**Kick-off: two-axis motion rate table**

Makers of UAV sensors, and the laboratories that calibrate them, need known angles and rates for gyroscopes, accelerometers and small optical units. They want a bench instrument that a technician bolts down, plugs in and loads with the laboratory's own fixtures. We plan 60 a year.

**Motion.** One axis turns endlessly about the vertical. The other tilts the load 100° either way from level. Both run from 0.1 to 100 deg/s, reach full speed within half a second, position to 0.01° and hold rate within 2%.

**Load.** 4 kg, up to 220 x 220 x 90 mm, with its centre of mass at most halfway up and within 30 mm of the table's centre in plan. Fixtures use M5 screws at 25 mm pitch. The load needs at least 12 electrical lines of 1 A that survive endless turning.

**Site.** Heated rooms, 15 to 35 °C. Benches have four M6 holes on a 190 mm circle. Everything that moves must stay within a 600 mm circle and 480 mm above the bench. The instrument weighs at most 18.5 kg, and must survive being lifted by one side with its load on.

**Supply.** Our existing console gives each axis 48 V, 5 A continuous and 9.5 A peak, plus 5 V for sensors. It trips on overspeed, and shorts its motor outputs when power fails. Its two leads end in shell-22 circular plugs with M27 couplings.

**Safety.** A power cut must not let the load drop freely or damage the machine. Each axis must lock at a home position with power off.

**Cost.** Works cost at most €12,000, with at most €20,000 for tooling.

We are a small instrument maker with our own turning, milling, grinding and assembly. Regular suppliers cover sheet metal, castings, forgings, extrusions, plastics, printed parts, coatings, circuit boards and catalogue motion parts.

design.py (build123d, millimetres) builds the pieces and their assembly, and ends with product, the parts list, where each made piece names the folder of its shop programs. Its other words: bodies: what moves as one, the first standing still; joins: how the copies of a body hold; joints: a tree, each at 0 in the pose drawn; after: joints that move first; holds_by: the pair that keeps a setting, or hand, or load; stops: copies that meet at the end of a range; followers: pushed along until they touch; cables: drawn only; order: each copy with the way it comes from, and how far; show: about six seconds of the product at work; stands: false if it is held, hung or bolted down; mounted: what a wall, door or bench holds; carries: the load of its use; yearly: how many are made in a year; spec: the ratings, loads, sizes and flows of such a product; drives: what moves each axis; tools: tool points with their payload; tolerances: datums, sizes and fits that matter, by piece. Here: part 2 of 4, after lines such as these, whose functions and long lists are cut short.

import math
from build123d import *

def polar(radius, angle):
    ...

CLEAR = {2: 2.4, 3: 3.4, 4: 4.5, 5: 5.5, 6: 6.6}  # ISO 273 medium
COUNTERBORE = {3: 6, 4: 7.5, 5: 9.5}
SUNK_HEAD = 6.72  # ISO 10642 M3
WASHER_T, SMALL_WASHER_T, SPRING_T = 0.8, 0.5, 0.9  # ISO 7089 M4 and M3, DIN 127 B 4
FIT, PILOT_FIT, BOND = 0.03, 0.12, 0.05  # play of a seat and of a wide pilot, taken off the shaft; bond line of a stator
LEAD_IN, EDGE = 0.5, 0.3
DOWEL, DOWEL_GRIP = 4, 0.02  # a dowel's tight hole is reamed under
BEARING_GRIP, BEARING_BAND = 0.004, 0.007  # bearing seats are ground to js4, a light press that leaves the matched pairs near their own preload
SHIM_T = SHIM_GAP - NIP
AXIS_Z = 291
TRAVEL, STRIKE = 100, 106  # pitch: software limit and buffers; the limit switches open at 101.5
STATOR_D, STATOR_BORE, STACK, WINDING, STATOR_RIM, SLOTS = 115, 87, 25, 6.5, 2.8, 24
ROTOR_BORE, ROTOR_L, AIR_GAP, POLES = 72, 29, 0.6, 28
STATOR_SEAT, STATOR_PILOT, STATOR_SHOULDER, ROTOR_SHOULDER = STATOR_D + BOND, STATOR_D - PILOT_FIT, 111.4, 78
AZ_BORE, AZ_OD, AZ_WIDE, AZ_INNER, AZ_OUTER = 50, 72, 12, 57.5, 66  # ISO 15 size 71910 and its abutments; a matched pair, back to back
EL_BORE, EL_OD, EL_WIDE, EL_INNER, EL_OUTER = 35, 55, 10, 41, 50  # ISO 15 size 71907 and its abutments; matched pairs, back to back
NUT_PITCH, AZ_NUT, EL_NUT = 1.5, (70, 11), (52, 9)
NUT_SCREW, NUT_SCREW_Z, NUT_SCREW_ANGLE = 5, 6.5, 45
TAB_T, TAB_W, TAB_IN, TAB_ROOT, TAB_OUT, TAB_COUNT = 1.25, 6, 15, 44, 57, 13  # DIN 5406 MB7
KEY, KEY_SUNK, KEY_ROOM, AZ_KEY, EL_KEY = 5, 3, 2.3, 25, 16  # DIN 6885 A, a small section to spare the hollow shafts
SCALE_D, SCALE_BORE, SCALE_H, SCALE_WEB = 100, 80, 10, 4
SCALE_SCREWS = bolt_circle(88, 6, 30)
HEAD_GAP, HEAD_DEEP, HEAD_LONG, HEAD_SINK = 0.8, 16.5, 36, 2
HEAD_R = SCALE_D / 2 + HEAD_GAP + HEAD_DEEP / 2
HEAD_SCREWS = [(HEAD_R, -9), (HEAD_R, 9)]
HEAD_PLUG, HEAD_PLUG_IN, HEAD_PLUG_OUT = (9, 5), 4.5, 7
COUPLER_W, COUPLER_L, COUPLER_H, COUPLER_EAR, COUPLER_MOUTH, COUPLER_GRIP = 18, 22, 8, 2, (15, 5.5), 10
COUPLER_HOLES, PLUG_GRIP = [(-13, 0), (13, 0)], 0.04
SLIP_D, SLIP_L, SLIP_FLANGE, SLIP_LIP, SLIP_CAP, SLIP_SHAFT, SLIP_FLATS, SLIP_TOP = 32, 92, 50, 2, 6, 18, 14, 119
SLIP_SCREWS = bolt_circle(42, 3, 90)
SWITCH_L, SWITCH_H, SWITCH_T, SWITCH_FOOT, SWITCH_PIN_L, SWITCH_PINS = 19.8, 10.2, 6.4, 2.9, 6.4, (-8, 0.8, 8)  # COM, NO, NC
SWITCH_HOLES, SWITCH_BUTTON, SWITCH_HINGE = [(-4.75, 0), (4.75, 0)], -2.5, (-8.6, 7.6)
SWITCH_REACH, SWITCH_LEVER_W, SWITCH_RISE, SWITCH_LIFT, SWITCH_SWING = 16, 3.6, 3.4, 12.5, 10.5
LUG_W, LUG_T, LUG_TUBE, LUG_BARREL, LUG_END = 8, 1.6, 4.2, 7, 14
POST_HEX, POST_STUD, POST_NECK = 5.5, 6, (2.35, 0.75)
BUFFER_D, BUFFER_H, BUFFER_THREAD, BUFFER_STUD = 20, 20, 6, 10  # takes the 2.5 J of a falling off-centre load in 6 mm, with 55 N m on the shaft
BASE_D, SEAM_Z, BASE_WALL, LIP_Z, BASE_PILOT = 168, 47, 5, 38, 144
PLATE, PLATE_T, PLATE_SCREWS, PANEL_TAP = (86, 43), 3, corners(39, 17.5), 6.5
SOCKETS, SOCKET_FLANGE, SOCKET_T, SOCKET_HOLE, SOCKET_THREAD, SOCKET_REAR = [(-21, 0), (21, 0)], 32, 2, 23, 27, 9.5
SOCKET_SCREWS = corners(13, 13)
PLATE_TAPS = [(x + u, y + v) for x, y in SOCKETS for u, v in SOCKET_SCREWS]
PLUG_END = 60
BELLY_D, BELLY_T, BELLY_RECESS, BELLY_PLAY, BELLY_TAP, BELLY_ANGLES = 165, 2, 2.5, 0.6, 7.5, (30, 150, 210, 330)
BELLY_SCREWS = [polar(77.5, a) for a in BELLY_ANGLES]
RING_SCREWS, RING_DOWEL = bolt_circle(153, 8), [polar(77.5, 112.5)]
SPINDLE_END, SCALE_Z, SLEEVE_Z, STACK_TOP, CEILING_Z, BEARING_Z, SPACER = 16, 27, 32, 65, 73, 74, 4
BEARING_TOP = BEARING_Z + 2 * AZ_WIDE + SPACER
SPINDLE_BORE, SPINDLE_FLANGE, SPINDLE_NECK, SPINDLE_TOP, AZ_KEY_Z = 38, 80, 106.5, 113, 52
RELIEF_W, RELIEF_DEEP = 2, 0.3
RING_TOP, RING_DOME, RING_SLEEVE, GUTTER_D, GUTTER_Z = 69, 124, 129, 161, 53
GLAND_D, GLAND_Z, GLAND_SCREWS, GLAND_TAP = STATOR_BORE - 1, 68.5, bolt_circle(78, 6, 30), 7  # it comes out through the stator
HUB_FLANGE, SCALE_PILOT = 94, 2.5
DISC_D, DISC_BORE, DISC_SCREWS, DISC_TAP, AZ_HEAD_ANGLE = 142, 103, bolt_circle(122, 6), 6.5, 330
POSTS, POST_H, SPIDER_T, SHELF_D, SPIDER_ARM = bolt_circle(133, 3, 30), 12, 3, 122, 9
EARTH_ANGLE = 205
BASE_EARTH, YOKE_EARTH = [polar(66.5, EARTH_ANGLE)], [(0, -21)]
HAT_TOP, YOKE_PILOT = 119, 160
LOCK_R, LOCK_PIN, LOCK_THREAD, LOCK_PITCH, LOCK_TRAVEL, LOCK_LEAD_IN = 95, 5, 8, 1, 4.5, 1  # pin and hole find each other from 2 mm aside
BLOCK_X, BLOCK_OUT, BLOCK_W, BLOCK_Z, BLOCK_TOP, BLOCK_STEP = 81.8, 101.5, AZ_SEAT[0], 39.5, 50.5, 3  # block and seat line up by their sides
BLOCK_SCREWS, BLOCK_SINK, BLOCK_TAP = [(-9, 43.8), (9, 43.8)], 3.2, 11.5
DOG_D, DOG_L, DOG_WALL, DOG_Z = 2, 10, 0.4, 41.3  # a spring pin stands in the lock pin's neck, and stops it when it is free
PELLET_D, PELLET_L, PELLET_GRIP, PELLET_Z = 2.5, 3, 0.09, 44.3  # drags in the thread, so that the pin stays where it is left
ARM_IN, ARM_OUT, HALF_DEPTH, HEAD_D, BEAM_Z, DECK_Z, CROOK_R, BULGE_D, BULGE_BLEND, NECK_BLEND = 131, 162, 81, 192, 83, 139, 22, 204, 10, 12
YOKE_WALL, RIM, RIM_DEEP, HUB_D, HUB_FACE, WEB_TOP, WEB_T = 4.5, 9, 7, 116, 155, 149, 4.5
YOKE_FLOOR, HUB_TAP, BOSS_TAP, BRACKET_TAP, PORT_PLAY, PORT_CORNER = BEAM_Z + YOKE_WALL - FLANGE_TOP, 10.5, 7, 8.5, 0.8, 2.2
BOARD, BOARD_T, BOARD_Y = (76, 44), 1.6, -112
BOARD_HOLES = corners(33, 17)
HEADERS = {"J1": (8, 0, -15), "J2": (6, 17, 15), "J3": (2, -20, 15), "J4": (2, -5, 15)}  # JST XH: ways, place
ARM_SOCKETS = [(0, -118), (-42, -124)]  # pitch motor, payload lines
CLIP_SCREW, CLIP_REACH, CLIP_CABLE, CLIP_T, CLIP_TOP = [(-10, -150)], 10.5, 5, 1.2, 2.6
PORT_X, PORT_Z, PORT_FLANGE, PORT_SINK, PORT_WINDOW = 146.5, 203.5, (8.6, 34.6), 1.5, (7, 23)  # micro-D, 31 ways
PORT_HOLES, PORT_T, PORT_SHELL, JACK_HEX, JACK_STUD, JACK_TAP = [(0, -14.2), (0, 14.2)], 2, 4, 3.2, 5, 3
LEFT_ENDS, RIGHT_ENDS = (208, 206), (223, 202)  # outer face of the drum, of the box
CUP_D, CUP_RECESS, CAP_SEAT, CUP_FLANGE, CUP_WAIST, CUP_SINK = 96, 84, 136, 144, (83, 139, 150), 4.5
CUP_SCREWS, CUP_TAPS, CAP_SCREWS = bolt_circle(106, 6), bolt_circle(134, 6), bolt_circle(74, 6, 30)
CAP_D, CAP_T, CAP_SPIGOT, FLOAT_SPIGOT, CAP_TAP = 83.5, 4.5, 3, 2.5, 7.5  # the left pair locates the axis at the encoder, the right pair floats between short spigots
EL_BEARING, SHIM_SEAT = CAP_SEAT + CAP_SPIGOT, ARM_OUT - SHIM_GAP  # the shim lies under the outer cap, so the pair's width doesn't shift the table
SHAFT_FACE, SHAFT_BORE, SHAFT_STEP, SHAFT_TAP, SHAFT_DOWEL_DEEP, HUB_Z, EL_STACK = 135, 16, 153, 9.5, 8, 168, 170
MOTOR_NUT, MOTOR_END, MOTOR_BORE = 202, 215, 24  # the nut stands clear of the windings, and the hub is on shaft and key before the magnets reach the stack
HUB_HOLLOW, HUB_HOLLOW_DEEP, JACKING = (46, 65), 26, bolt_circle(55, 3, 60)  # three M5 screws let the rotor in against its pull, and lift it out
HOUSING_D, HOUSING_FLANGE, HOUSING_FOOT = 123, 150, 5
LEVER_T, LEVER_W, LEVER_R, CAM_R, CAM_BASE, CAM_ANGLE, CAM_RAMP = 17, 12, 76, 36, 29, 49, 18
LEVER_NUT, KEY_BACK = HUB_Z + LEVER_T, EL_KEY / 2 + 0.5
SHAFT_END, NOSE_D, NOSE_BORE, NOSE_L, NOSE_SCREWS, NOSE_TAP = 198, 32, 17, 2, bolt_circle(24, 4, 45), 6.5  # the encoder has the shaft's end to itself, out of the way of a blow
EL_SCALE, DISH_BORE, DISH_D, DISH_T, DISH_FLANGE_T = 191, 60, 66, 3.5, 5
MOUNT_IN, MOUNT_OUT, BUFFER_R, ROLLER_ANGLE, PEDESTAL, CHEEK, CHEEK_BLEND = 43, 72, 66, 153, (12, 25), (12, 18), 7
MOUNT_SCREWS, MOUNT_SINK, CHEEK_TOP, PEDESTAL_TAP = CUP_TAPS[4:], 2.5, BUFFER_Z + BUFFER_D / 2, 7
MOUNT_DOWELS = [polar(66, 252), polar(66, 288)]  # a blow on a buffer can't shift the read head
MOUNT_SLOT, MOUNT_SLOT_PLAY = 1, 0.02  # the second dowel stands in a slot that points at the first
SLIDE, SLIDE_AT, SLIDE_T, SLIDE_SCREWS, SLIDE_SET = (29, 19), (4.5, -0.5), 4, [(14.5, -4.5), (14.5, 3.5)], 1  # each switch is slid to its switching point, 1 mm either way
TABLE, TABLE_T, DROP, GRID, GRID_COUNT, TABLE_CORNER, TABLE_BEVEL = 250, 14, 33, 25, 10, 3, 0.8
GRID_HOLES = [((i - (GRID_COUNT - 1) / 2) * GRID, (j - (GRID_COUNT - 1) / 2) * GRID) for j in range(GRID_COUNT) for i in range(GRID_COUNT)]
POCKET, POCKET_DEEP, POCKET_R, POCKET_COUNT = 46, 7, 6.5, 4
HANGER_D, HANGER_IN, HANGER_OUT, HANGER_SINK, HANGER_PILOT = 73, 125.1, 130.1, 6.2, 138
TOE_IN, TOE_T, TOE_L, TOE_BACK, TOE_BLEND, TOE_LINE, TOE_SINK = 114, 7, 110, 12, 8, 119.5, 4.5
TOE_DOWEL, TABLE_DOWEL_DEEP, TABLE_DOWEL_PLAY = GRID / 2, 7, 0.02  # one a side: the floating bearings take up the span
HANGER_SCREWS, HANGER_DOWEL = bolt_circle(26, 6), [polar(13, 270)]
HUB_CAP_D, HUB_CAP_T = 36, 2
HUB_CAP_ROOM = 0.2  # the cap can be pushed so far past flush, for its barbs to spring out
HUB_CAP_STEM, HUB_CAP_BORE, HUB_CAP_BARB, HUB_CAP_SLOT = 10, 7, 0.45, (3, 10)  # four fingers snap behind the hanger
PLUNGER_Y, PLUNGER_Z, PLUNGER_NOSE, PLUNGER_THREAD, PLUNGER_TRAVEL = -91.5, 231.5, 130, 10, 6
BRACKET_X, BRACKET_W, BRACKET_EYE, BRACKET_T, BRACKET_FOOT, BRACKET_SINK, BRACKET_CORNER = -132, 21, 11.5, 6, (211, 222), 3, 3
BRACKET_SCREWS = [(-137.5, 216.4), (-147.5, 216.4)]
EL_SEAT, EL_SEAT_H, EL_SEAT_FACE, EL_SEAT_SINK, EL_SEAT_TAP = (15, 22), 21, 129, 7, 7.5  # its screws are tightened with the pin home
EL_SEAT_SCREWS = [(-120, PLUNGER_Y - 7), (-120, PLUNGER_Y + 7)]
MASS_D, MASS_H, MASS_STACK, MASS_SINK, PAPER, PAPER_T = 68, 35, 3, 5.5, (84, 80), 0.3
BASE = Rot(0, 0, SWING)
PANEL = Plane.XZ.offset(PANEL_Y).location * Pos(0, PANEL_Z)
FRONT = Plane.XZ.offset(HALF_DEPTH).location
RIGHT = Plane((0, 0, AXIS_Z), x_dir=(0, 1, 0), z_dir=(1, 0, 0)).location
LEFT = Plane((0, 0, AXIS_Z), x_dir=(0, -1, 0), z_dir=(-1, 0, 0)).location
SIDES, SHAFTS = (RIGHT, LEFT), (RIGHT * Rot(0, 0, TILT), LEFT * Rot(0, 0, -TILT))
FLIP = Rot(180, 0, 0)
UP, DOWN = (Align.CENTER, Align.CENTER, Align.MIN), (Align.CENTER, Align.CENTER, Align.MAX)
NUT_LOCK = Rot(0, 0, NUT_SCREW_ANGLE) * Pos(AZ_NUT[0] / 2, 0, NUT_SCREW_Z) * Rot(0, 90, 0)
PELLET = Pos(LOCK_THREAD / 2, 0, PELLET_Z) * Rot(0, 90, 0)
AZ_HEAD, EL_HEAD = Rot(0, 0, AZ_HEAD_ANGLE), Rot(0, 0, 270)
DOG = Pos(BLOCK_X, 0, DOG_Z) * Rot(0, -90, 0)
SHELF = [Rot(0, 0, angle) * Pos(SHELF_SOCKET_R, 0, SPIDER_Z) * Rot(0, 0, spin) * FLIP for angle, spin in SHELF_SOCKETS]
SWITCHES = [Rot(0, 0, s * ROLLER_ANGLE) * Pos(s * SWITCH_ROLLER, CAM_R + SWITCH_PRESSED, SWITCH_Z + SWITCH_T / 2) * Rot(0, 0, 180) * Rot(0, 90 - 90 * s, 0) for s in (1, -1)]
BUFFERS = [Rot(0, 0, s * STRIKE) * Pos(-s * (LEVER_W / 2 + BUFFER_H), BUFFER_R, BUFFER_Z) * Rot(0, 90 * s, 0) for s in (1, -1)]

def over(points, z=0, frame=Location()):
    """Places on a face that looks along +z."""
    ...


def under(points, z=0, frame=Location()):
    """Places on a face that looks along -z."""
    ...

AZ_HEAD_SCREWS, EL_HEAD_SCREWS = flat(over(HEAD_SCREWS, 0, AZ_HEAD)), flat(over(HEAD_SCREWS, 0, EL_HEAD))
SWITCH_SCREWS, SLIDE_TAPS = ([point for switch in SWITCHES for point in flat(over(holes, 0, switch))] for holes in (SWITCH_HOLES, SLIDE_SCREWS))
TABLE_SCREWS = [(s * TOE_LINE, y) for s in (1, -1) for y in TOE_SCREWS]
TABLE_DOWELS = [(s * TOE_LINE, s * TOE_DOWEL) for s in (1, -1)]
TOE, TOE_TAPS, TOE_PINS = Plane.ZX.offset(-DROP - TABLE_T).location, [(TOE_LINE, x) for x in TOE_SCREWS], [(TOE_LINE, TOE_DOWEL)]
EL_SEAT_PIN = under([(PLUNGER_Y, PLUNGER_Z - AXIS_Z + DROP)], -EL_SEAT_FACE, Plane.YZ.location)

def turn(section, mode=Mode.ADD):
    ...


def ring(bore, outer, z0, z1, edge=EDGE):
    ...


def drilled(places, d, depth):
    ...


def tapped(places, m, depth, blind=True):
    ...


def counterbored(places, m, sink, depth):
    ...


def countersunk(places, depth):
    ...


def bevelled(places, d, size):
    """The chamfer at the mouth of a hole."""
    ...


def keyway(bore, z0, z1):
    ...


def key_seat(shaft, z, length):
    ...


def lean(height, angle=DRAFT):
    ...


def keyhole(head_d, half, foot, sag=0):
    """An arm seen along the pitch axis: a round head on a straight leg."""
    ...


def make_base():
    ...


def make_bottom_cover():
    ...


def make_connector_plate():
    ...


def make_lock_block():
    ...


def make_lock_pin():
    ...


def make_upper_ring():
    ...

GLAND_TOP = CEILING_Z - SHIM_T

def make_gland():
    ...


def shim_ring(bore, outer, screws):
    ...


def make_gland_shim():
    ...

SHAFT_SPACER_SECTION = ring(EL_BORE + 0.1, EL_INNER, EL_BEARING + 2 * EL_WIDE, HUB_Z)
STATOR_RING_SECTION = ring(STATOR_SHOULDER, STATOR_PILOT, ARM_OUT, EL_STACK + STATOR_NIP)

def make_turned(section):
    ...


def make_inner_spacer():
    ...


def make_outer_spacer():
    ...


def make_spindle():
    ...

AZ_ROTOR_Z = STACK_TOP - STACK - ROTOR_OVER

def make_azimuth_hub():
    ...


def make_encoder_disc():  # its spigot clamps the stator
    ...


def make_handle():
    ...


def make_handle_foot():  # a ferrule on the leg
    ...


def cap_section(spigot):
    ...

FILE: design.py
def end_cap(spigot):
    with BuildPart() as cap:
        turn(cap_section(spigot))
        countersunk(over(CAP_SCREWS, CAP_T), CAP_T)
    return cap.part


def make_bearing_cap():
    return end_cap(CAP_SPIGOT)


def make_floating_cap():
    return end_cap(FLOAT_SPIGOT)


def make_shim():
    return shim_ring(EL_OD, CAP_D, CAP_SCREWS)


def shaft_section(nut, tail, bore):
    """From the hanger's face to the start of the thread, then the shaft's own end, and back by its bore."""
    return [(SHAFT_BORE, SHAFT_FACE, LEAD_IN), (EL_INNER, SHAFT_FACE, EDGE), (EL_INNER, EL_BEARING, EDGE), (EL_BORE - 2 * RELIEF_DEEP, EL_BEARING), (EL_BORE - 2 * RELIEF_DEEP, EL_BEARING + RELIEF_W),
            (EL_BORE + BEARING_GRIP, EL_BEARING + RELIEF_W), (EL_BORE + BEARING_GRIP, EL_BEARING + 2 * EL_WIDE), (EL_BORE - FIT, EL_BEARING + 2 * EL_WIDE), (EL_BORE - FIT, nut), (EL_BORE, nut), *tail,
            (bore, tail[-1][1], LEAD_IN), (bore, SHAFT_STEP), (SHAFT_BORE, SHAFT_STEP)]


HALF_SHAFT_SECTION = shaft_section(LEVER_NUT, [(EL_BORE, SHAFT_END - NOSE_L, 1), (NOSE_D - FIT, SHAFT_END - NOSE_L), (NOSE_D - FIT, SHAFT_END, EDGE)], NOSE_BORE)
MOTOR_SHAFT_SECTION = shaft_section(MOTOR_NUT, [(EL_BORE, MOTOR_END, 1)], MOTOR_BORE)


def tab_slot(nut, end):
    """The slot for the tab washer's tongue, seen from the key's side; it runs out at the shaft's end."""
    with BuildSketch(Plane.YZ.offset(EL_BORE / 2 - KEY_SUNK)) as slot:
        with Locations((0, nut - TAB_W / 2)):
            RectangleRounded(TAB_W, end - nut + TAB_W + 1, 2.2, align=(Align.CENTER, Align.MIN))
    return slot.sketch


def pitch_shaft(section, nut, end):
    turn(section)
    key_seat(EL_BORE, nut - KEY_BACK, EL_KEY)
    extrude(tab_slot(nut, end), KEY, mode=Mode.SUBTRACT)
    tapped(under(HANGER_SCREWS, SHAFT_FACE), 4, SHAFT_TAP)
    drilled(under(HANGER_DOWEL, SHAFT_FACE), DOWEL - DOWEL_GRIP, SHAFT_DOWEL_DEEP)


def make_half_shaft():
    with BuildPart() as shaft:
        pitch_shaft(HALF_SHAFT_SECTION, LEVER_NUT, SHAFT_END)
        tapped(over(NOSE_SCREWS, SHAFT_END), 3, NOSE_TAP)
    return shaft.part


def make_motor_shaft():
    with BuildPart() as shaft:
        pitch_shaft(MOTOR_SHAFT_SECTION, MOTOR_NUT, MOTOR_END)
    return shaft.part


def make_shaft_spacer():
    return make_turned(SHAFT_SPACER_SECTION)


HOUSING_SECTION = [
    (CUP_FLANGE, ARM_OUT - 2.5, LEAD_IN), (HOUSING_FLANGE, ARM_OUT - 2.5, EDGE), (HOUSING_FLANGE, ARM_OUT + HOUSING_FOOT, LEAD_IN), (HOUSING_D, ARM_OUT + HOUSING_FOOT), (HOUSING_D, EL_STACK + STACK + 2.5, 1),
    (STATOR_SHOULDER, EL_STACK + STACK + 2.5, LEAD_IN), (STATOR_SHOULDER, EL_STACK + STACK, EDGE), (STATOR_SEAT, EL_STACK + STACK), (STATOR_SEAT, ARM_OUT, LEAD_IN), (CUP_FLANGE, ARM_OUT)]


def make_stator_housing():
    with BuildPart() as housing:
        turn(HOUSING_SECTION)
        drilled(under(CUP_TAPS, ARM_OUT), CLEAR[4], HOUSING_FOOT)
    return housing.part


def make_stator_ring():  # stands on the cup, and clamps the pitch stator against its shoulder
    return make_turned(STATOR_RING_SECTION)


EL_ROTOR_END = HUB_Z + ROTOR_L
PITCH_HUB_SECTION = [
    (EL_BORE, HUB_Z, LEAD_IN), (ROTOR_BORE - FIT, HUB_Z, LEAD_IN), (ROTOR_BORE - FIT, EL_ROTOR_END), (ROTOR_SHOULDER, EL_ROTOR_END, EDGE), (ROTOR_SHOULDER, MOTOR_NUT, LEAD_IN), (EL_BORE, MOTOR_NUT, LEAD_IN)]


def hub_hollow():
    with BuildSketch() as hollow:
        Circle(HUB_HOLLOW[1] / 2)
        Circle(HUB_HOLLOW[0] / 2, mode=Mode.SUBTRACT)
    return hollow.sketch


def make_pitch_hub():
    with BuildPart() as hub:
        turn(PITCH_HUB_SECTION)
        extrude(Pos(0, 0, HUB_Z) * hub_hollow(), HUB_HOLLOW_DEEP, mode=Mode.SUBTRACT)
        keyway(EL_BORE, HUB_Z, MOTOR_NUT)
        tapped(over(JACKING, MOTOR_NUT), 5, MOTOR_NUT - HUB_Z - HUB_HOLLOW_DEEP, blind=False)
    return hub.part


DISH_RIM, DISH_FLOOR, DISH_TOP = EL_SCALE - DISH_FLANGE_T, SHAFT_END - NOSE_L + EDGE, SHAFT_END + DISH_T
ENCODER_HUB_SECTION = [
    (DISH_BORE, DISH_RIM, EDGE), (HUB_FLANGE, DISH_RIM, EDGE), (HUB_FLANGE, EL_SCALE, EDGE), (SCALE_BORE - FIT, EL_SCALE), (SCALE_BORE - FIT, EL_SCALE + SCALE_PILOT, LEAD_IN), (DISH_D, EL_SCALE + SCALE_PILOT),
    (DISH_D, DISH_TOP, LEAD_IN), (SHAFT_BORE - 1, DISH_TOP, EDGE), (SHAFT_BORE - 1, SHAFT_END), (NOSE_D, SHAFT_END), (NOSE_D, DISH_FLOOR, EDGE), (DISH_BORE, DISH_FLOOR)]


def make_encoder_hub():  # a dish over the nut
    with BuildPart() as hub:
        turn(ENCODER_HUB_SECTION)
        countersunk(over(NOSE_SCREWS, DISH_TOP), DISH_T)
        tapped(over(SCALE_SCREWS, EL_SCALE), 3, DISH_FLANGE_T, blind=False)
    return hub.part


def lever_plan():
    with BuildSketch() as plan:
        Polygon((0, 0), polar(CAM_BASE - 1, 90 - CAM_ANGLE - CAM_RAMP), polar(CAM_R, 90 - CAM_ANGLE), (0, 2 * CAM_R), polar(CAM_R, 90 + CAM_ANGLE), polar(CAM_BASE - 1, 90 + CAM_ANGLE + CAM_RAMP), align=None)
        Circle(CAM_R - 0.01, mode=Mode.INTERSECT)
        Circle(CAM_BASE)
        Rectangle(LEVER_W, LEVER_R, align=(Align.CENTER, Align.MIN))
        fillet([v for v in plan.vertices() if abs(v.Y) > 1 and (Vector(v).length < CAM_BASE + 1 or abs(v.X) < LEVER_W and v.Y < LEVER_R - 1)], 4.5)
        fillet(plan.vertices().group_by(Axis.Y)[-1], 1)
    return plan.sketch


def make_stop_lever():  # its lobe trips the limit switches and its arm meets the buffers
    with BuildPart() as lever:
        extrude(Pos(0, 0, HUB_Z) * lever_plan(), LEVER_T)
        drilled(over([(0, 0)], LEVER_NUT), EL_BORE, LEVER_T)
        keyway(EL_BORE, HUB_Z, LEVER_NUT)
    return lever.part


def mount_plans():
    """Sole, buffer cheeks and read head pedestal of the encoder mount."""
    seat = LEVER_W / 2 + BUFFER_H
    with BuildSketch() as cheeks:
        for s in (1, -1):
            with Locations(Rot(0, 0, s * STRIKE) * Pos(-s * (seat + CHEEK[0] / 2), BUFFER_R + (BUFFER_D - CHEEK[1]) / 2)):
                Rectangle(*CHEEK)
    with BuildSketch() as sole:
        Circle(MOUNT_OUT)
        Circle(MOUNT_IN, mode=Mode.SUBTRACT)
        for s in (1, -1):
            with Locations(Rot(0, 0, s * STRIKE) * Pos(s * (100 - seat), 0)):
                Rectangle(200, 400, mode=Mode.SUBTRACT)
        add(cheeks.sketch)
        fillet([v for v in sole.vertices() if abs(Vector(v).length - MOUNT_OUT) < 0.01 and v.Y < -50], CHEEK_BLEND)
    with BuildSketch() as pedestal:
        with Locations(EL_HEAD * Pos(HEAD_R + 1, 0)):
            RectangleRounded(*PEDESTAL, 3)
    return sole.sketch, cheeks.sketch, pedestal.sketch


def mount_slot():
    with BuildSketch() as slot:
        with Locations(MOUNT_DOWELS[1]):
            SlotCenterToCenter(MOUNT_SLOT, DOWEL + MOUNT_SLOT_PLAY)
    return slot.sketch


def make_encoder_mount():
    with BuildPart() as mount:
        for plan, top in zip(mount_plans(), (HUB_Z, CHEEK_TOP, EL_SCALE)):
            extrude(Pos(0, 0, ARM_OUT) * plan, top - ARM_OUT)
        counterbored(over(MOUNT_SCREWS, HUB_Z), 4, MOUNT_SINK, HUB_Z - ARM_OUT)
        drilled(over(MOUNT_DOWELS[:1], HUB_Z), DOWEL, HUB_Z - ARM_OUT)
        extrude(Pos(0, 0, ARM_OUT) * mount_slot(), HUB_Z - ARM_OUT, mode=Mode.SUBTRACT)
        tapped(over(EL_HEAD_SCREWS, EL_SCALE), 3, PEDESTAL_TAP)
        tapped(over(SLIDE_TAPS, HUB_Z), 3, HUB_Z - ARM_OUT, blind=False)
        tapped(BUFFERS, BUFFER_THREAD, CHEEK[0], blind=False)
    return mount.part


def make_switch_plate():
    (x, low), (_, high) = SLIDE_SCREWS
    with BuildPart() as plate:
        with BuildSketch():
            with Locations(SLIDE_AT):
                RectangleRounded(*SLIDE, 2)
            SlotCenterPoint((x, (low + high) / 2), (x, high + SLIDE_SET), CLEAR[3], mode=Mode.SUBTRACT)
        extrude(amount=SLIDE_T)
        tapped(over(SWITCH_HOLES, SLIDE_T), 2, SLIDE_T, blind=False)
    return plate.part


# ---- Table
def hanger_plan():
    sole = -DROP - TABLE_T - TOE_T
    with BuildSketch() as plan:
        add(keyhole(HANGER_D, HANGER_D / 2, sole))
        with Locations((0, sole)):
            Rectangle(TOE_L, TOE_BACK, align=(Align.CENTER, Align.MIN))
        fillet([v for v in plan.vertices() if abs(v.Y - sole - TOE_BACK) < 0.01 and abs(v.X) < TOE_L / 2 - 1], TOE_BLEND)
    return plan.sketch


def make_hanger():
    with BuildPart() as hanger:
        extrude(Pos(0, 0, HANGER_IN) * keyhole(HANGER_D, HANGER_D / 2, -DROP), HANGER_OUT - HANGER_IN)
        chamfer([e for e in hanger.edges().group_by(Axis.Z)[0] if e.center().Y > 1 - DROP], LEAD_IN)
        extrude(Pos(0, 0, HANGER_IN) * split(hanger_plan(), Plane.XZ.offset(DROP), mode=Mode.PRIVATE), HANGER_OUT - HANGER_IN)
        with Locations((0, -DROP - TABLE_T, TOE_IN)):
            Box(TOE_L, TOE_T, HANGER_IN - TOE_IN, align=(Align.CENTER, Align.MAX, Align.MIN))
        turn([(0, HANGER_OUT), (EL_INNER, HANGER_OUT), (EL_INNER, SHAFT_FACE), (SHAFT_BORE - FIT, SHAFT_FACE), (SHAFT_BORE - FIT, HANGER_PILOT, LEAD_IN), (0, HANGER_PILOT)])
        through = HANGER_PILOT - HANGER_IN
        drilled(under([(0, 0)], HANGER_IN), HUB_CAP_D, HUB_CAP_T)
        drilled(under([(0, 0)], HANGER_IN), HUB_CAP_STEM, through)
        counterbored(under(HANGER_SCREWS, HANGER_IN), 4, HANGER_SINK, through)
        drilled(under(HANGER_DOWEL, HANGER_IN), DOWEL, through)
        tapped(over(TOE_TAPS, 0, TOE), 4, TOE_T, blind=False)
        drilled(over(TOE_PINS, 0, TOE), DOWEL - DOWEL_GRIP, TOE_T)
    return hanger.part


STEM_D, STEM_ROOT, BARB_Z = HUB_CAP_STEM - 0.1, HUB_CAP_T - HUB_CAP_ROOM, HANGER_PILOT - HANGER_IN
BARB_D, STEM_END = STEM_D + 2 * HUB_CAP_BARB, BARB_Z + 2.5
HUB_CAP_SECTION = [(0, 0), (HUB_CAP_D - 0.2, 0, EDGE), (HUB_CAP_D - 0.2, STEM_ROOT), (STEM_D, STEM_ROOT), (STEM_D, BARB_Z), (BARB_D, BARB_Z), (BARB_D, BARB_Z + 0.8),
                   (STEM_D - 0.5, STEM_END), (HUB_CAP_BORE, STEM_END), (HUB_CAP_BORE, HUB_CAP_T + 2), (0, HUB_CAP_T + 2)]


def make_hub_cap():  # a tube through the hollow shaft closes its fingers and pushes it out
    with BuildPart() as cap:
        turn(HUB_CAP_SECTION)
        with Locations((0, 0, STEM_END)), PolarLocations(0, 2, angular_range=180):
            Box(2 * BARB_D, *HUB_CAP_SLOT, align=DOWN, mode=Mode.SUBTRACT)
    return cap.part


def table_pockets():
    with BuildSketch() as pockets:
        with GridLocations(2 * GRID, 2 * GRID, POCKET_COUNT, POCKET_COUNT):
            RectangleRounded(POCKET, POCKET, POCKET_R)
    return pockets.sketch


def make_table():
    with BuildPart() as table:
        with BuildSketch():
            RectangleRounded(TABLE, TABLE, TABLE_CORNER)
        extrude(amount=-TABLE_T)
        chamfer(table.edges().filter_by(Plane.XY), TABLE_BEVEL)
        extrude(Pos(0, 0, -TABLE_T) * table_pockets(), POCKET_DEEP, mode=Mode.SUBTRACT)
        tapped(over(GRID_HOLES), 5, TABLE_T, blind=False)
        bevelled(over(GRID_HOLES), 5, EDGE)
        counterbored(over(TABLE_SCREWS), 4, TOE_SINK, TABLE_T)
        drilled(under(TABLE_DOWELS, -TABLE_T), DOWEL + TABLE_DOWEL_PLAY, TABLE_DOWEL_DEEP)
        bevelled(under(TABLE_DOWELS, -TABLE_T), DOWEL + TABLE_DOWEL_PLAY, LEAD_IN)
        tapped(under(EL_SEAT_SCREWS, -TABLE_T), 3, EL_SEAT_TAP)
    return table.part


def make_pitch_seat():
    with BuildPart() as seat:
        with Locations((-EL_SEAT_FACE, PLUNGER_Y, -TABLE_T)):
            Box(*EL_SEAT, EL_SEAT_H, align=(Align.MIN, Align.CENTER, Align.MAX))
        chamfer(seat.edges().filter_by(Axis.Z), 1.5)
        counterbored(under(EL_SEAT_SCREWS, -TABLE_T - EL_SEAT_H), 3, EL_SEAT_SINK, EL_SEAT_H)
        drilled(EL_SEAT_PIN, LOCK_PIN, EL_SEAT[0])
        bevelled(EL_SEAT_PIN, LOCK_PIN, LOCK_LEAD_IN)
    return seat.part


def bracket_eye():
    """The plunger's lug seen along the pitch axis."""
    with BuildSketch() as eye:
        Polygon((-HALF_DEPTH, BRACKET_FOOT[1]), (-HALF_DEPTH, PLUNGER_Z + 4.5), (-HALF_DEPTH - 4.5, PLUNGER_Z + 9), (PLUNGER_Y - 5, PLUNGER_Z + 9), (PLUNGER_Y - 9, PLUNGER_Z + 5),
                (PLUNGER_Y - 9, PLUNGER_Z - 5), (PLUNGER_Y - 4.5, BRACKET_FOOT[1]), align=None)
    return eye.sketch


def make_plunger_bracket():
    with BuildPart() as bracket:
        extrude(Plane.YZ.offset(BRACKET_X) * bracket_eye(), -BRACKET_EYE)
        with Locations((BRACKET_X, -HALF_DEPTH, BRACKET_FOOT[0])):
            Box(BRACKET_W, BRACKET_T, BRACKET_FOOT[1] - BRACKET_FOOT[0], align=(Align.MAX, Align.MAX, Align.MIN))
        fillet(bracket.edges().filter_by(Axis.Y).group_by(Axis.Z)[0], BRACKET_CORNER)
        drilled(over([(PLUNGER_Y, PLUNGER_Z)], BRACKET_X, Plane.YZ.location), PLUNGER_THREAD, BRACKET_EYE)  # M10 x 1
        counterbored(over(BRACKET_SCREWS, BRACKET_T, FRONT), 4, BRACKET_SINK, BRACKET_T)
    return bracket.part


def make_test_mass():
    return make_turned([(CLEAR[5], 0, EDGE), (MASS_D, 0, EDGE), (MASS_D, MASS_H, EDGE), (COUNTERBORE[5], MASS_H, EDGE), (COUNTERBORE[5], MASS_H - MASS_SINK), (CLEAR[5], MASS_H - MASS_SINK)])


def make_paper():
    with BuildPart() as paper:
        Box(*PAPER, PAPER_T, align=UP)
        drilled(over([(0, 0)], PAPER_T), CLEAR[5], PAPER_T)
    return paper.part


def make_junction_board():
    with BuildPart() as board:
        Box(*BOARD, BOARD_T, align=UP)
        drilled(over(BOARD_HOLES, BOARD_T), 3.2, BOARD_T)
    return board.part


# ---- Bought parts
def hex_socket(z, across, depth):
    with BuildSketch(Plane.XY.offset(z)) as key:
        RegularPolygon(across / 2, 6, major_radius=False)
    extrude(key.sketch, -depth, mode=Mode.SUBTRACT)


def make_cap_screw(m, length):  # ISO 4762
    head, key = {2: (3.8, 1.5), 3: (5.5, 2.5), 4: (7, 3), 5: (8.5, 4)}[m]
    with BuildPart() as screw:
        turn([(0, -length), (m, -length, 0.12 * m), (m, 0), (head, 0), (head, m, 0.08 * m), (0, m)])
        hex_socket(m, key, 0.55 * m)
    return screw.part


def make_sunk_screw(length):  # ISO 10642 M3
    with BuildPart() as screw:
        turn([(0, -length), (3, -length, EDGE), (3, (3 - SUNK_HEAD) / 2), (SUNK_HEAD, 0), (0, 0)])
        hex_socket(0, 2, 1.3)
    return screw.part


def make_pan_screw(length):  # ISO 7045 M3
    with BuildPart() as screw:
        turn([(0, -length), (3, -length, EDGE), (3, 0), (5.6, 0), (5.6, 1.1), (4.8, 1.9), (3.2, 2.4), (0, 2.4)])
        with Locations((0, 0, 2.4)), PolarLocations(0, 2, angular_range=180):
            Box(3, 0.7, 1.4, align=DOWN, mode=Mode.SUBTRACT)
    return screw.part


def make_dowel(d, length):  # ISO 2338
    return make_turned([(0, 0), (d, 0, d / 10), (d, length, d / 10), (0, length)])


def make_lock_dog():  # ISO 8752, as fitted
    with BuildPart() as pin:
        turn([(DOG_D - 2 * DOG_WALL, 0), (DOG_D - 2 * DOG_WALL, -DOG_L), (DOG_D, -DOG_L, DOG_WALL / 2), (DOG_D, 0, DOG_WALL / 2)])
        with Locations((-DOG_D / 2, 0)):
            Box(DOG_D, 0.24, DOG_L, align=DOWN, mode=Mode.SUBTRACT)
    return pin.part


def make_key(length):
    with BuildPart() as key:
        with BuildSketch():
            SlotOverall(length, KEY)
        extrude(amount=KEY)
        chamfer(key.faces().sort_by(Axis.Z)[0].edges() + key.faces().sort_by(Axis.Z)[-1].edges(), EDGE)
    return key.part


def make_locknut(thread, across, high):
    with BuildPart() as nut:
        turn([(thread, 0), (across - 8, 0), (across, 2.3), (across, high, LEAD_IN), (thread, high)])
        with PolarLocations(across / 2, 4):
            Box(5, 5.5, high, align=UP, mode=Mode.SUBTRACT)
    return nut.part

def make_spindle_nut():
    with BuildPart() as nut:
        add(make_locknut(AZ_BORE, *AZ_NUT))
        drilled([NUT_LOCK], NUT_SCREW, AZ_NUT[0] / 4)
    return nut.part


def make_tab_washer():
    """With one tab bent up into a slot of the nut."""
    with BuildPart() as washer:
        turn([(EL_BORE + 0.1, 0), (TAB_ROOT, 0), (TAB_ROOT, TAB_T), (EL_BORE + 0.1, TAB_T)])
        with Locations((TAB_IN, 0)):
            Box(4, TAB_W - 0.1, TAB_T, align=(Align.MIN, Align.CENTER, Align.MIN))
        for k in range(TAB_COUNT):
            with BuildSketch(Plane.XZ.rotated((0, 0, 180 + k * 360 / TAB_COUNT))):
                root, tip = TAB_ROOT / 2, TAB_OUT / 2
                ends = [(tip, 2.8), (tip - 0.5, 2.8 + TAB_T)] if k else [(root + 3.2, 1.4), (root + 3.2, 6), (root + 2, 6), (root + 2, 0.9 + TAB_T)]
                Polygon((root - 1, 0), (root, 0), *ends, (root, TAB_T), (root - 1, TAB_T), align=None)
            extrude(amount=2.4, both=True)
    return washer.part


def make_washer(bore, outer, thick):
    return make_turned([(bore, 0), (outer, 0), (outer, thick), (bore, thick)])


def make_spring_washer():
    with BuildPart() as washer:
        add(make_washer(4.6, 7.6, SPRING_T))
        with Locations(Pos(3.8, 0, SPRING_T / 2) * Rot(30, 0, 0)):
            Box(3.8, 0.3, 4, mode=Mode.SUBTRACT)
    return washer.part


def make_earth_lug():
    mouth = Pos(LUG_END, 0, LUG_TUBE / 2) * Rot(0, 90, 0)
    with BuildPart() as lug:
        Cylinder(LUG_W / 2, LUG_T, align=UP)
        Box(LUG_W / 2 + 0.1, LUG_W, LUG_T, align=(Align.MIN, Align.CENTER, Align.MIN))
        drilled(over([(0, 0)], LUG_T), 4.3, LUG_T)
        for x, wide, high, corner in ((LUG_W / 2, LUG_W, LUG_T, 0.2 * LUG_T), (LUG_END - LUG_BARREL, LUG_TUBE, LUG_TUBE, LUG_TUBE / 2 - 0.02)):
            with BuildSketch(Plane.YZ.offset(x)), Locations((0, high / 2)):
                RectangleRounded(wide, high, corner)
        loft()
        with Locations(mouth):
            Cylinder(LUG_TUBE / 2, LUG_BARREL, align=DOWN)
        drilled([mouth], 2.6, LUG_BARREL)
        drilled(over([(LUG_END - LUG_BARREL + 1.3, 0)], LUG_TUBE), 1.6, LUG_TUBE / 2)
    return lug.part


def make_pellet():
    with BuildPart() as pellet:
        with Locations(PELLET):
            Cylinder(PELLET_D / 2, 2 * PELLET_L)
        Cylinder(LOCK_THREAD / 2 + 0.03, BLOCK_TOP, align=UP, mode=Mode.INTERSECT)
    return pellet.part


def make_set_screw(m, length):  # ISO 4026
    with BuildPart() as screw:
        turn([(0, -length), (m, -length, 0.12 * m), (m, 0), (0, 0)])
        hex_socket(0, m / 2, 0.6 * m)
    return screw.part


def make_thin_nut():
    with BuildPart() as nut:
        with BuildSketch():
            RegularPolygon(8, 6, major_radius=False)
        extrude(amount=5)
        turn([(PLUNGER_THREAD, 0), (18.5, 0, 1), (18.5, 5, 1), (PLUNGER_THREAD, 5)], Mode.INTERSECT)
    return nut.part


def make_standoff():
    with BuildPart() as post:
        Cylinder(0.59 * POST_HEX, POST_H, align=UP)
        chamfer(post.edges().filter_by(GeomType.CIRCLE), 0.08 * POST_HEX)
        with BuildSketch():
            RegularPolygon(POST_HEX / 2, 6, major_radius=False, rotation=30)
        extrude(amount=POST_H, mode=Mode.INTERSECT)
        drilled(over([(0, 0)], POST_H), 3, POST_STUD)
        turn([(0, -POST_STUD), (3, -POST_STUD, EDGE), (3, -POST_NECK[1]), (POST_NECK[0], -POST_NECK[1]), (POST_NECK[0], 0), (0, 0)])
    return post.part


def make_bearing(bore, outer, wide, balls):
    """Outer ring, inner ring and caged balls of an angular contact bearing."""
    middle, ball, parts = (bore + outer) / 2, 0.29 * (outer - bore), []
    for inside, outside in ((middle + 0.6 * ball, outer), (bore, middle - 0.6 * ball)):
        with BuildPart() as race:
            turn(ring(inside, outside, 0, wide))
            with Locations((0, 0, wide / 2)):
                Torus(middle / 2, 0.52 * ball, mode=Mode.SUBTRACT)
        parts.append(race.part)
    with BuildPart() as cage:
        turn(ring(middle - 0.35 * ball, middle + 0.35 * ball, wide / 2 + 0.1 * ball, wide / 2 + 0.65 * ball, 0.1))
        with Locations((0, 0, wide / 2)), PolarLocations(middle / 2, balls):
            Sphere(ball / 2, rotation=(0, 90, 0))
    return *parts, cage.part


def make_stator():
    with BuildPart() as stack:
        turn(ring(STATOR_BORE, STATOR_D, 0, STACK))
        with PolarLocations(STATOR_BORE / 2, SLOTS):
            Box(2.4, 1.2, STACK, align=UP, mode=Mode.SUBTRACT)
    return stack.part


def make_windings():
    inside, outside = STATOR_BORE + 2.6, STATOR_D - 2 * STATOR_RIM
    with BuildPart() as windings:
        for root, end in ((0, -WINDING), (STACK, STACK + WINDING)):
            turn([(inside, root), (outside, root), (outside, end, 2), (inside, end, 2)])
            with Locations((0, 0, end)), PolarLocations((inside + outside) / 4, SLOTS, 180 / SLOTS):
                Box(12, 1.2, 1.5 * WINDING, mode=Mode.SUBTRACT)
    return windings.part


def make_rotor():
    with BuildPart() as rotor:
        turn(ring(ROTOR_BORE, STATOR_BORE - 2 * AIR_GAP, 0, ROTOR_L))
        with PolarLocations(STATOR_BORE / 2 - AIR_GAP, POLES):
            Box(7, 0.5, ROTOR_L, align=UP, mode=Mode.SUBTRACT)
    return rotor.part


def make_encoder_ring():
    with BuildPart() as scale:
        turn([(SCALE_BORE, 0, LEAD_IN), (SCALE_D, 0), (SCALE_D, SCALE_H), (SCALE_D - 5, SCALE_H), (SCALE_D - 5, SCALE_WEB), (SCALE_BORE, SCALE_WEB)])
        drilled(over(SCALE_SCREWS, SCALE_WEB), CLEAR[3], SCALE_WEB)
    return scale.part


def keyed(size, face, centre, grip=0):
    """The section of a keyed plug, on a face at y that looks along +y."""
    with BuildSketch(Plane.XZ.offset(-face)) as section:
        with Locations(centre):
            Trapezoid(size[0] + grip, size[1] + grip, 78)
    return section.sketch


def make_read_head():
    with BuildPart() as head:
        with Locations((HEAD_R, 0)):
            Box(HEAD_DEEP, HEAD_LONG, SCALE_H, align=UP)
        chamfer(head.edges().filter_by(Axis.Z), 1.5)
        counterbored(over(HEAD_SCREWS, SCALE_H), 3, HEAD_SINK, SCALE_H)
        extrude(keyed(HEAD_PLUG, HEAD_LONG / 2, (HEAD_R, SCALE_H / 2)), HEAD_PLUG_IN, mode=Mode.SUBTRACT)
    return head.part


def make_read_head_plug():
    with BuildPart() as plug:
        extrude(keyed(HEAD_PLUG, HEAD_LONG / 2, (HEAD_R, SCALE_H / 2), PLUG_GRIP), HEAD_PLUG_IN - LEAD_IN)
        with Locations((HEAD_R, (HEAD_LONG + HEAD_PLUG_OUT) / 2, SCALE_H / 2)):
            Box(HEAD_PLUG[0] + 1, HEAD_PLUG_OUT, HEAD_PLUG[1] + 1.5)
    return plug.part


def make_slip_ring_body():
    with BuildPart() as body:
        turn([(0, -SLIP_LIP - SLIP_CAP), (SLIP_D, -SLIP_LIP - SLIP_CAP, LEAD_IN), (SLIP_D, -SLIP_LIP), (SLIP_FLANGE, -SLIP_LIP), (SLIP_FLANGE, 0), (SLIP_D, 0), (SLIP_D, SLIP_L, 1),
              (SLIP_SHAFT + 0.1, SLIP_L), (SLIP_SHAFT + 0.1, SLIP_L - 20), (0, SLIP_L - 20)])
        drilled(over(SLIP_SCREWS), CLEAR[3], SLIP_LIP)
    return body.part


def make_slip_ring_rotor():
    with BuildPart() as rotor:
        turn([(0, SLIP_L - 19.9), (SLIP_SHAFT, SLIP_L - 19.9), (SLIP_SHAFT, SLIP_TOP, 1), (0, SLIP_TOP)])
        with Locations((0, 0, SLIP_TOP)), PolarLocations(SLIP_FLATS / 2 + 2, 2):
            Box(4, SLIP_SHAFT, 16, align=DOWN, mode=Mode.SUBTRACT)
    return rotor.part


def make_receptacle():
    with BuildPart() as receptacle:
        with BuildSketch():
            RectangleRounded(SOCKET_FLANGE, SOCKET_FLANGE, 3.2)
        extrude(amount=SOCKET_T)
        turn([(0, -SOCKET_REAR), (SOCKET_HOLE - 0.6, -SOCKET_REAR, LEAD_IN), (SOCKET_HOLE - 0.6, 0), (SOCKET_THREAD, 0), (SOCKET_THREAD, 13, LEAD_IN), (21, 13), (21, 3), (0, 3)])
        drilled(over(SOCKET_SCREWS, SOCKET_T), CLEAR[3], SOCKET_T)
    return receptacle.part


def make_plug_shell():
    with BuildPart() as plug:
        turn([(0, 3.5), (20.8, 3.5, LEAD_IN), (20.8, 13), (SOCKET_THREAD, 13), (SOCKET_THREAD, 5), (33, 5, 0.8), (33, 9), (31.6, 9.7), (33, 10.4), (33, 14), (31.6, 14.7), (33, 15.4), (33, 19, 1),
              (27, 19), (27, 21), (30, 21, LEAD_IN), (30, 29, 1), (24, 29), (24, 38, 1), (0, 38)])
        with Locations((0, 0, 34)):  # ears of the cable clamp
            Box(33, 5, 7)
        with Locations(*[Pos(x, 0, 34) * Rot(90, 0, 0) for x in (-14, 14)]):
            Cylinder(1.5, 5, mode=Mode.SUBTRACT)
    return plug.part


def make_plug_screws():
    with BuildPart() as screws:
        with Locations(*[Pos(s * 14, s * 2.5, 34) * Rot(-90 * s, 0, 0) for s in (-1, 1)]):
            Cylinder(1.5, 9, align=DOWN)
            Cone(1.9, 1.5, 2.4, align=UP)
    return screws.part


def make_plug_bush():
    return make_turned([(0, 38), (19.5, 38), (19.5, 43, 1), (15, 43), (15, 41), (0, 41)])


def make_plug_boot():
    return make_turned([(0, 41), (15, 41), (14, 50), (16, PLUG_END), (0, PLUG_END)])


def d_shape(wide, long):
    with BuildSketch() as plan:
        Trapezoid(long, wide, 75, rotation=90)
        fillet(plan.vertices(), wide / 3)
    return plan.sketch


def make_port_shell():
    with BuildPart() as shell:
        with BuildSketch():
            RectangleRounded(*PORT_FLANGE, 2)
        extrude(amount=PORT_T)
        extrude(d_shape(5.6, 23), PORT_T + PORT_SHELL)
        extrude(Pos(0, 0, PORT_T) * d_shape(4.6, 22), PORT_SHELL, mode=Mode.SUBTRACT)
        with BuildSketch():
            RectangleRounded(PORT_WINDOW[0] - PORT_PLAY, PORT_WINDOW[1] - PORT_PLAY, 2)
        extrude(amount=-6)
        drilled(over(PORT_HOLES, PORT_T), CLEAR[2], PORT_T)
    return shell.part


def make_port_insert():
    with BuildPart() as insert:
        extrude(Pos(0, 0, PORT_T) * d_shape(4.6, 22), PORT_SHELL - 0.2)
    return insert.part


def make_jackpost():
    with BuildPart() as post:
        with BuildSketch():
            RegularPolygon(JACK_HEX / 2, 6, major_radius=False)
        extrude(amount=PORT_SHELL)
        drilled(over([(0, 0)], PORT_SHELL), 2, JACK_TAP)
        turn([(0, -JACK_STUD), (2, -JACK_STUD, EDGE), (2, 0), (0, 0)])
    return post.part


def make_plunger_body():
    with BuildPart() as body:
        turn([(LOCK_PIN + 0.06, 0), (PLUNGER_THREAD, 0, 0.6), (PLUNGER_THREAD, 24.5), (12.5, 24.5), (12.5, 39.5, LEAD_IN), (LOCK_PIN + 0.06, 39.5)])
        with BuildSketch(Plane.XY.offset(24.5)):
            RegularPolygon(6.5, 6, major_radius=False)
            Circle(6, mode=Mode.SUBTRACT)
        extrude(amount=6.5)
    return body.part


def make_plunger_pin():
    return make_turned([(0, 0.2), (LOCK_PIN - FIT, 0.2, LEAD_IN), (LOCK_PIN - FIT, 55), (0, 55)])


def make_plunger_knob():
    neck = 39.5 + PLUNGER_TRAVEL
    with BuildPart() as knob:
        turn([(LOCK_PIN - FIT, neck), (13, neck, LEAD_IN), (14, neck + 12), (21.5, neck + 13), (21.5, neck + 21, 2), (0, neck + 21), (0, 55), (LOCK_PIN - FIT, 55)])
        with Locations((0, 0, neck + 12)), PolarLocations(15, 7):
            Cylinder(5, 10, align=UP, mode=Mode.SUBTRACT)
    return knob.part


def make_switch_case():
    top, middle = SWITCH_H - SWITCH_FOOT, SWITCH_T / 2
    with BuildPart() as case:
        with Locations((0, top - SWITCH_H / 2, middle)):
            Box(SWITCH_L, SWITCH_H, SWITCH_T)
        chamfer(case.edges().filter_by(Axis.Z), 0.4)
        drilled(over(SWITCH_HOLES, SWITCH_T), 2.35, SWITCH_T)
        with Locations((SWITCH_BUTTON, top - 1.4, middle)):
            Box(2.9, 2.8, 2.1, mode=Mode.SUBTRACT)
        with Locations((*SWITCH_HINGE, middle)):
            Cylinder(0.65, SWITCH_LEVER_W + 0.2, mode=Mode.SUBTRACT)
        with BuildSketch(Plane.XY.offset(SWITCH_T - 1.2)), Locations((0, top - SWITCH_H / 2)):  # joint of case and cover
            Rectangle(SWITCH_L, SWITCH_H)
            Rectangle(SWITCH_L - 0.4, SWITCH_H - 0.4, mode=Mode.SUBTRACT)
        extrude(amount=0.15, mode=Mode.SUBTRACT)
    return case.part


def make_switch_lever():
    foot, crown = SWITCH_H - SWITCH_FOOT - 1, SWITCH_HINGE[1] + lean(SWITCH_BUTTON - SWITCH_HINGE[0], SWITCH_LIFT) - 0.1
    with BuildPart() as lever:
        with Locations(Pos(*SWITCH_HINGE, SWITCH_T / 2) * Rot(0, 0, SWITCH_LIFT)):
            Cylinder(0.6, SWITCH_LEVER_W)
            with Locations((SWITCH_REACH / 2, 0)):
                Box(SWITCH_REACH, 0.3, SWITCH_LEVER_W)
            with Locations(*[(SWITCH_REACH, SWITCH_RISE / 2 + 0.3, s * (SWITCH_LEVER_W - 0.3) / 2) for s in (-1, 1)]):
                Box(2, SWITCH_RISE + 0.9, 0.3)
            with Locations((SWITCH_REACH, SWITCH_RISE)):
                Cylinder(2.4, SWITCH_LEVER_W - 0.6)
                Cylinder(0.6, SWITCH_LEVER_W + 0.4)
        with Locations(Pos(SWITCH_BUTTON, foot, SWITCH_T / 2) * Rot(-90, 0, 0)):
            Cylinder(1, crown - foot, align=UP)
    return lever.part


def make_switch_terminals():
    with BuildPart() as tabs:
        with Locations(*[(x, -SWITCH_FOOT - SWITCH_PIN_L / 2, SWITCH_T / 2) for x in SWITCH_PINS]):
            Box(0.5, SWITCH_PIN_L, 3.2)
            with Locations(Pos(0, 2.2 - SWITCH_PIN_L / 2) * Rot(0, 90, 0)):
                Cylinder(0.8, 2, mode=Mode.SUBTRACT)
    return tabs.part


def make_buffer():
    return make_turned([(0, -BUFFER_STUD), (BUFFER_THREAD, -BUFFER_STUD, LEAD_IN), (BUFFER_THREAD, 0), (BUFFER_D, 0), (BUFFER_D - 1, BUFFER_H, 1), (0, BUFFER_H)])


def make_header(ways):  # JST XH, 2.5 pitch
    with BuildPart() as header:
        Box(2.5 * ways + 2.4, 5.75, 7, align=UP)
        with Locations((0, 0, 2)):
            Box(2.5 * ways + 0.7, 4.1, 5, align=UP, mode=Mode.SUBTRACT)
            with Locations((0, -2.5)):  # keyway
                Box(1.2, 2, 5, align=UP, mode=Mode.SUBTRACT)
    return header.part


def make_header_plug(ways):
    with BuildPart() as plug:
        with Locations((0, 0, 2)):
            Box(2.5 * ways + 0.7, 4.14, 7.8, align=UP)
            with Locations((0, -2.3)):
                Box(1, 1, 7.8, align=UP)
    return plug.part


def make_coupler_socket():
    with BuildPart() as socket:
        with BuildSketch():
            SlotCenterPoint((0, 0), COUPLER_HOLES[1], 8)
        extrude(amount=COUPLER_EAR)
        Box(COUPLER_W, COUPLER_L, COUPLER_H, align=UP)
        extrude(keyed(COUPLER_MOUTH, COUPLER_L / 2, (0, COUPLER_H / 2)), COUPLER_GRIP, mode=Mode.SUBTRACT)
        drilled(over(COUPLER_HOLES, COUPLER_EAR), CLEAR[3], COUPLER_EAR)
    return socket.part


def make_coupler_plug():  # it passes the payload socket's window
    with BuildPart() as plug:
        extrude(keyed(COUPLER_MOUTH, COUPLER_L / 2, (0, COUPLER_H / 2), PLUG_GRIP), COUPLER_GRIP - LEAD_IN)
        with Locations((0, (COUPLER_L + COUPLER_GRIP) / 2, COUPLER_H / 2)):
            Box(COUPLER_W, COUPLER_GRIP, PORT_WINDOW[0] - LEAD_IN)
    return plug.part


def make_cable_clip():
    loop, bend, end, leg = (CLIP_CABLE + CLIP_T) / 2, 1 + CLIP_T / 2, CLIP_REACH + 5, CLIP_TOP - CLIP_T / 2
    fall = math.degrees(math.asin((loop + CLIP_T / 2 - leg - bend) / (loop + bend)))
    knee = polar(loop + bend, fall)[0]
    with BuildPart() as clip:
        with BuildLine(Plane.XZ) as path:
            Line((end, CLIP_T / 2), (0, CLIP_T / 2))
            CenterArc((0, loop + CLIP_T / 2), loop, -90, -270 - fall)
            CenterArc((knee, leg + bend), bend, 180 - fall, 90 + fall)
            Line((knee, leg), (end, leg))
        with BuildSketch(Plane((end, 0, CLIP_T / 2), x_dir=(0, 1, 0), z_dir=(-1, 0, 0))):
            Rectangle(10, CLIP_T)
        sweep(path=path.line)
        drilled(over([(CLIP_REACH, 0)], CLIP_TOP), 4.4, CLIP_TOP)
        fillet(clip.edges().filter_by(Axis.Z).group_by(Axis.X)[-1], 4)
    return clip.part


# ---- Places
PLUGS = [BASE * PANEL * Pos(x, y, PLATE_T) for x, y in SOCKETS]
PLUG_TURNS = [place * Rot(0, 0, angle) for place, angle in zip(PLUGS, (80, 20))]
PLUNGER = LEFT * Pos(-PLUNGER_Y, PLUNGER_Z - AXIS_Z, PLUNGER_NOSE) * Rot(0, 0, 90)
AZ_BEARINGS = [Pos(0, 0, BEARING_Z), Pos(0, 0, BEARING_TOP) * FLIP]
EL_BEARINGS = [side * place for side in SIDES for place in (Pos(0, 0, EL_BEARING), Pos(0, 0, EL_BEARING + 2 * EL_WIDE) * FLIP)]
CAPS = [side * place for side, seat in zip(SIDES, (ARM_OUT, SHIM_SEAT + SHIM_T)) for place in (Pos(0, 0, CAP_SEAT) * FLIP, Pos(0, 0, seat))]
STATORS = [BASE * Pos(0, 0, STACK_TOP) * FLIP, RIGHT * Pos(0, 0, EL_STACK)]
SCALES = [Pos(0, 0, SCALE_Z) * FLIP, SHAFTS[1] * Pos(0, 0, EL_SCALE)]
HEADS = [BASE * AZ_HEAD * Pos(0, 0, SCALE_Z) * FLIP, LEFT * EL_HEAD * Pos(0, 0, EL_SCALE)]
NUTS = [SHAFTS[0] * Pos(0, 0, MOTOR_NUT), SHAFTS[1] * Pos(0, 0, LEVER_NUT)]
SWITCH_AT = [LEFT * switch * Pos(0, 0, -SWITCH_T / 2) for switch in SWITCHES]
SLIDES = [place * Pos(0, 0, z) for place, z in zip(SWITCH_AT, (-SLIDE_T, SWITCH_T))]
COVERS = [(RIGHT, RIGHT_ENDS[1]), (LEFT, LEFT_ENDS[1])]
BOARD_AT = LEFT * Pos(0, BOARD_Y, HUB_FACE)
HEADER_AT = {name: BOARD_AT * Pos(x, y, BOARD_T) for name, (ways, x, y) in HEADERS.items()}
ARM_COUPLERS, BASE_COUPLERS = over(ARM_SOCKETS, HUB_FACE, RIGHT), [BASE * socket for socket in SHELF]
MOTOR_COUPLERS, SIGNAL_COUPLERS = [ARM_COUPLERS[0], *BASE_COUPLERS[:2]], [ARM_COUPLERS[1], BASE_COUPLERS[2]]
CLIPS = [side * Pos(*CLIP_SCREW[0], HUB_FACE) * Rot(0, 0, angle) * Pos(-CLIP_REACH, 0) for side, angle in zip(SIDES, (180, 90))]
EARTHS = [BASE * Pos(*BASE_EARTH[0], SCALE_Z) * Rot(0, 0, EARTH_ANGLE + 90) * FLIP, Pos(*YOKE_EARTH[0], HAT_TOP) * Rot(0, 0, 180)]
STACK_H = PAPER_T + MASS_STACK * MASS_H

if __name__ == "__main__":
    m2x10 = make_cap_screw(2, 10)
    m3x6, m3x8, m3x10, m3x12, m3x16, m3x20, m3x25 = (make_cap_screw(3, length) for length in (6, 8, 10, 12, 16, 20, 25))
    m4x8, m4x10, m4x12, m4x16 = (make_cap_screw(4, length) for length in (8, 10, 12, 16))
    m5x12, m5x16, m5x110 = (make_cap_screw(5, length) for length in (12, 16, 110))
    sunk8, sunk10, pan5 = make_sunk_screw(8), make_sunk_screw(10), make_pan_screw(5)
    dowel4, small_washer, jackpost = make_dowel(DOWEL, 12), make_washer(3.2, 7, SMALL_WASHER_T), make_jackpost()
    az_outer, az_inner, az_balls = make_bearing(AZ_BORE, AZ_OD, AZ_WIDE, 22)
    el_outer, el_inner, el_balls = make_bearing(EL_BORE, EL_OD, EL_WIDE, 18)
    stator, windings, rotor, scale_ring, read_head = make_stator(), make_windings(), make_rotor(), make_encoder_ring(), make_read_head()
    receptacle, plug_shell, plug_screws, plug_bush, plug_boot = make_receptacle(), make_plug_shell(), make_plug_screws(), make_plug_bush(), make_plug_boot()
    cap, floating_cap, shaft_spacer, switch_plate = make_bearing_cap(), make_floating_cap(), make_shaft_spacer(), make_switch_plate()
    coupler_socket, coupler_plug, read_head_plug = make_coupler_socket(), make_coupler_plug(), make_read_head_plug()
    tab_washer, washer, spring_washer, earth_lug = make_tab_washer(), make_washer(4.3, 9, WASHER_T), make_spring_washer(), make_earth_lug()
    hanger, hub_cap, handle, handle_foot, mass, paper = make_hanger(), make_hub_cap(), make_handle(), make_handle_foot(), make_test_mass(), make_paper()
    standoff, pitch_key, pitch_nut, clip = make_standoff(), make_key(EL_KEY), make_locknut(EL_BORE, *EL_NUT), make_cable_clip()
    switch_case, switch_lever, switch_terminals = make_switch_case(), make_switch_lever(), make_switch_terminals()
    buffer, switch_header, switch_plug = make_buffer(), make_header(2), make_header_plug(2)
    assembly = Compound(children=[
        BASE * make_base(),  # Base-1
        BASE * Pos(0, 0, BELLY_RECESS - BELLY_T) * make_bottom_cover(),  # Bottom cover-1
        *[p * sunk8 for p in under(BELLY_SCREWS, BELLY_RECESS - BELLY_T, BASE)],  # Bottom screw
        BASE * PANEL * make_connector_plate(),  # Connector plate-1
        *[p * sunk8 for p in over(PLATE_SCREWS, PLATE_T, BASE * PANEL)],  # Plate screw
        *[p * receptacle for p in PLUGS],  # Receptacle
        *[p * pan5 for p in over(PLATE_TAPS, PLATE_T + SOCKET_T, BASE * PANEL)],  # Receptacle screw
        *[p * plug_shell for p in PLUG_TURNS],  # Plug shell
        *[p * plug_screws for p in PLUG_TURNS],  # Plug clamp
        *[p * plug_bush for p in PLUGS],  # Plug bush
        *[p * plug_boot for p in PLUGS],  # Plug boot
        BASE * make_lock_block(),  # Lock block-1
        *[p * m3x25 for p in over(BLOCK_SCREWS, BLOCK_OUT - BLOCK_SINK, BASE * Plane.YZ.location)],  # Block screw
        BASE * Pos(LOCK_R, 0) * make_lock_pin(),  # Lock pin-1
        BASE * Pos(LOCK_R, 0) * make_pellet(),  # Lock pin pellet-1
        BASE * DOG * make_lock_dog(),  # Lock dog-1
        BASE * make_upper_ring(),  # Upper ring-1
        *[p * dowel4 for p in over(RING_DOWEL, SEAM_Z - 7, BASE)],  # Ring dowel
        *[p * m4x12 for p in over(RING_SCREWS, GUTTER_Z, BASE)],  # Ring screw
        *[p * az_outer for p in AZ_BEARINGS],  # Azimuth bearing outer ring
        *[p * az_inner for p in AZ_BEARINGS],  # Azimuth bearing inner ring
        *[p * az_balls for p in AZ_BEARINGS],  # Azimuth bearing balls
        Pos(0, 0, BEARING_Z + AZ_WIDE) * make_inner_spacer(),  # Inner spacer-1
        Pos(0, 0, BEARING_Z + AZ_WIDE) * make_outer_spacer(),  # Outer spacer-1
        BASE * Pos(0, 0, GLAND_TOP) * make_gland_shim(),  # Gland shim-1
        BASE * make_gland(),  # Gland-1
        *[p * sunk10 for p in under(GLAND_SCREWS, GLAND_Z, BASE)],  # Gland screw
        Location() * make_spindle(),  # Spindle-1
        Pos(AZ_BORE / 2 - KEY_SUNK, 0, AZ_KEY_Z) * Rot(0, 90, 0) * make_key(AZ_KEY),  # Spindle key-1
        Location() * make_azimuth_hub(),  # Azimuth hub-1
        SCALES[0] * make_spindle_nut(),  # Spindle nut-1
        SCALES[0] * NUT_LOCK * make_set_screw(NUT_SCREW, 10),  # Spindle nut screw-1
        *[p * stator for p in STATORS],  # Stator
        *[p * windings for p in STATORS],  # Stator windings
        *[p * rotor for p in (Pos(0, 0, AZ_ROTOR_Z), SHAFTS[0] * Pos(0, 0, HUB_Z))],  # Rotor
        BASE * make_encoder_disc(),  # Encoder disc-1
        *[p * sunk10 for p in under(DISC_SCREWS, SCALE_Z, BASE)],  # Disc screw
        *[p * scale_ring for p in SCALES],  # Encoder ring
        *[p * m3x8 for scale_at in SCALES for p in over(SCALE_SCREWS, SCALE_WEB, scale_at)],  # Encoder ring screw
        *[p * read_head for p in HEADS],  # Read head
        *[p * m3x12 for head_at in HEADS for p in over(HEAD_SCREWS, SCALE_H - HEAD_SINK, head_at)],  # Read head screw
        *[p * read_head_plug for p in HEADS],  # Read head plug
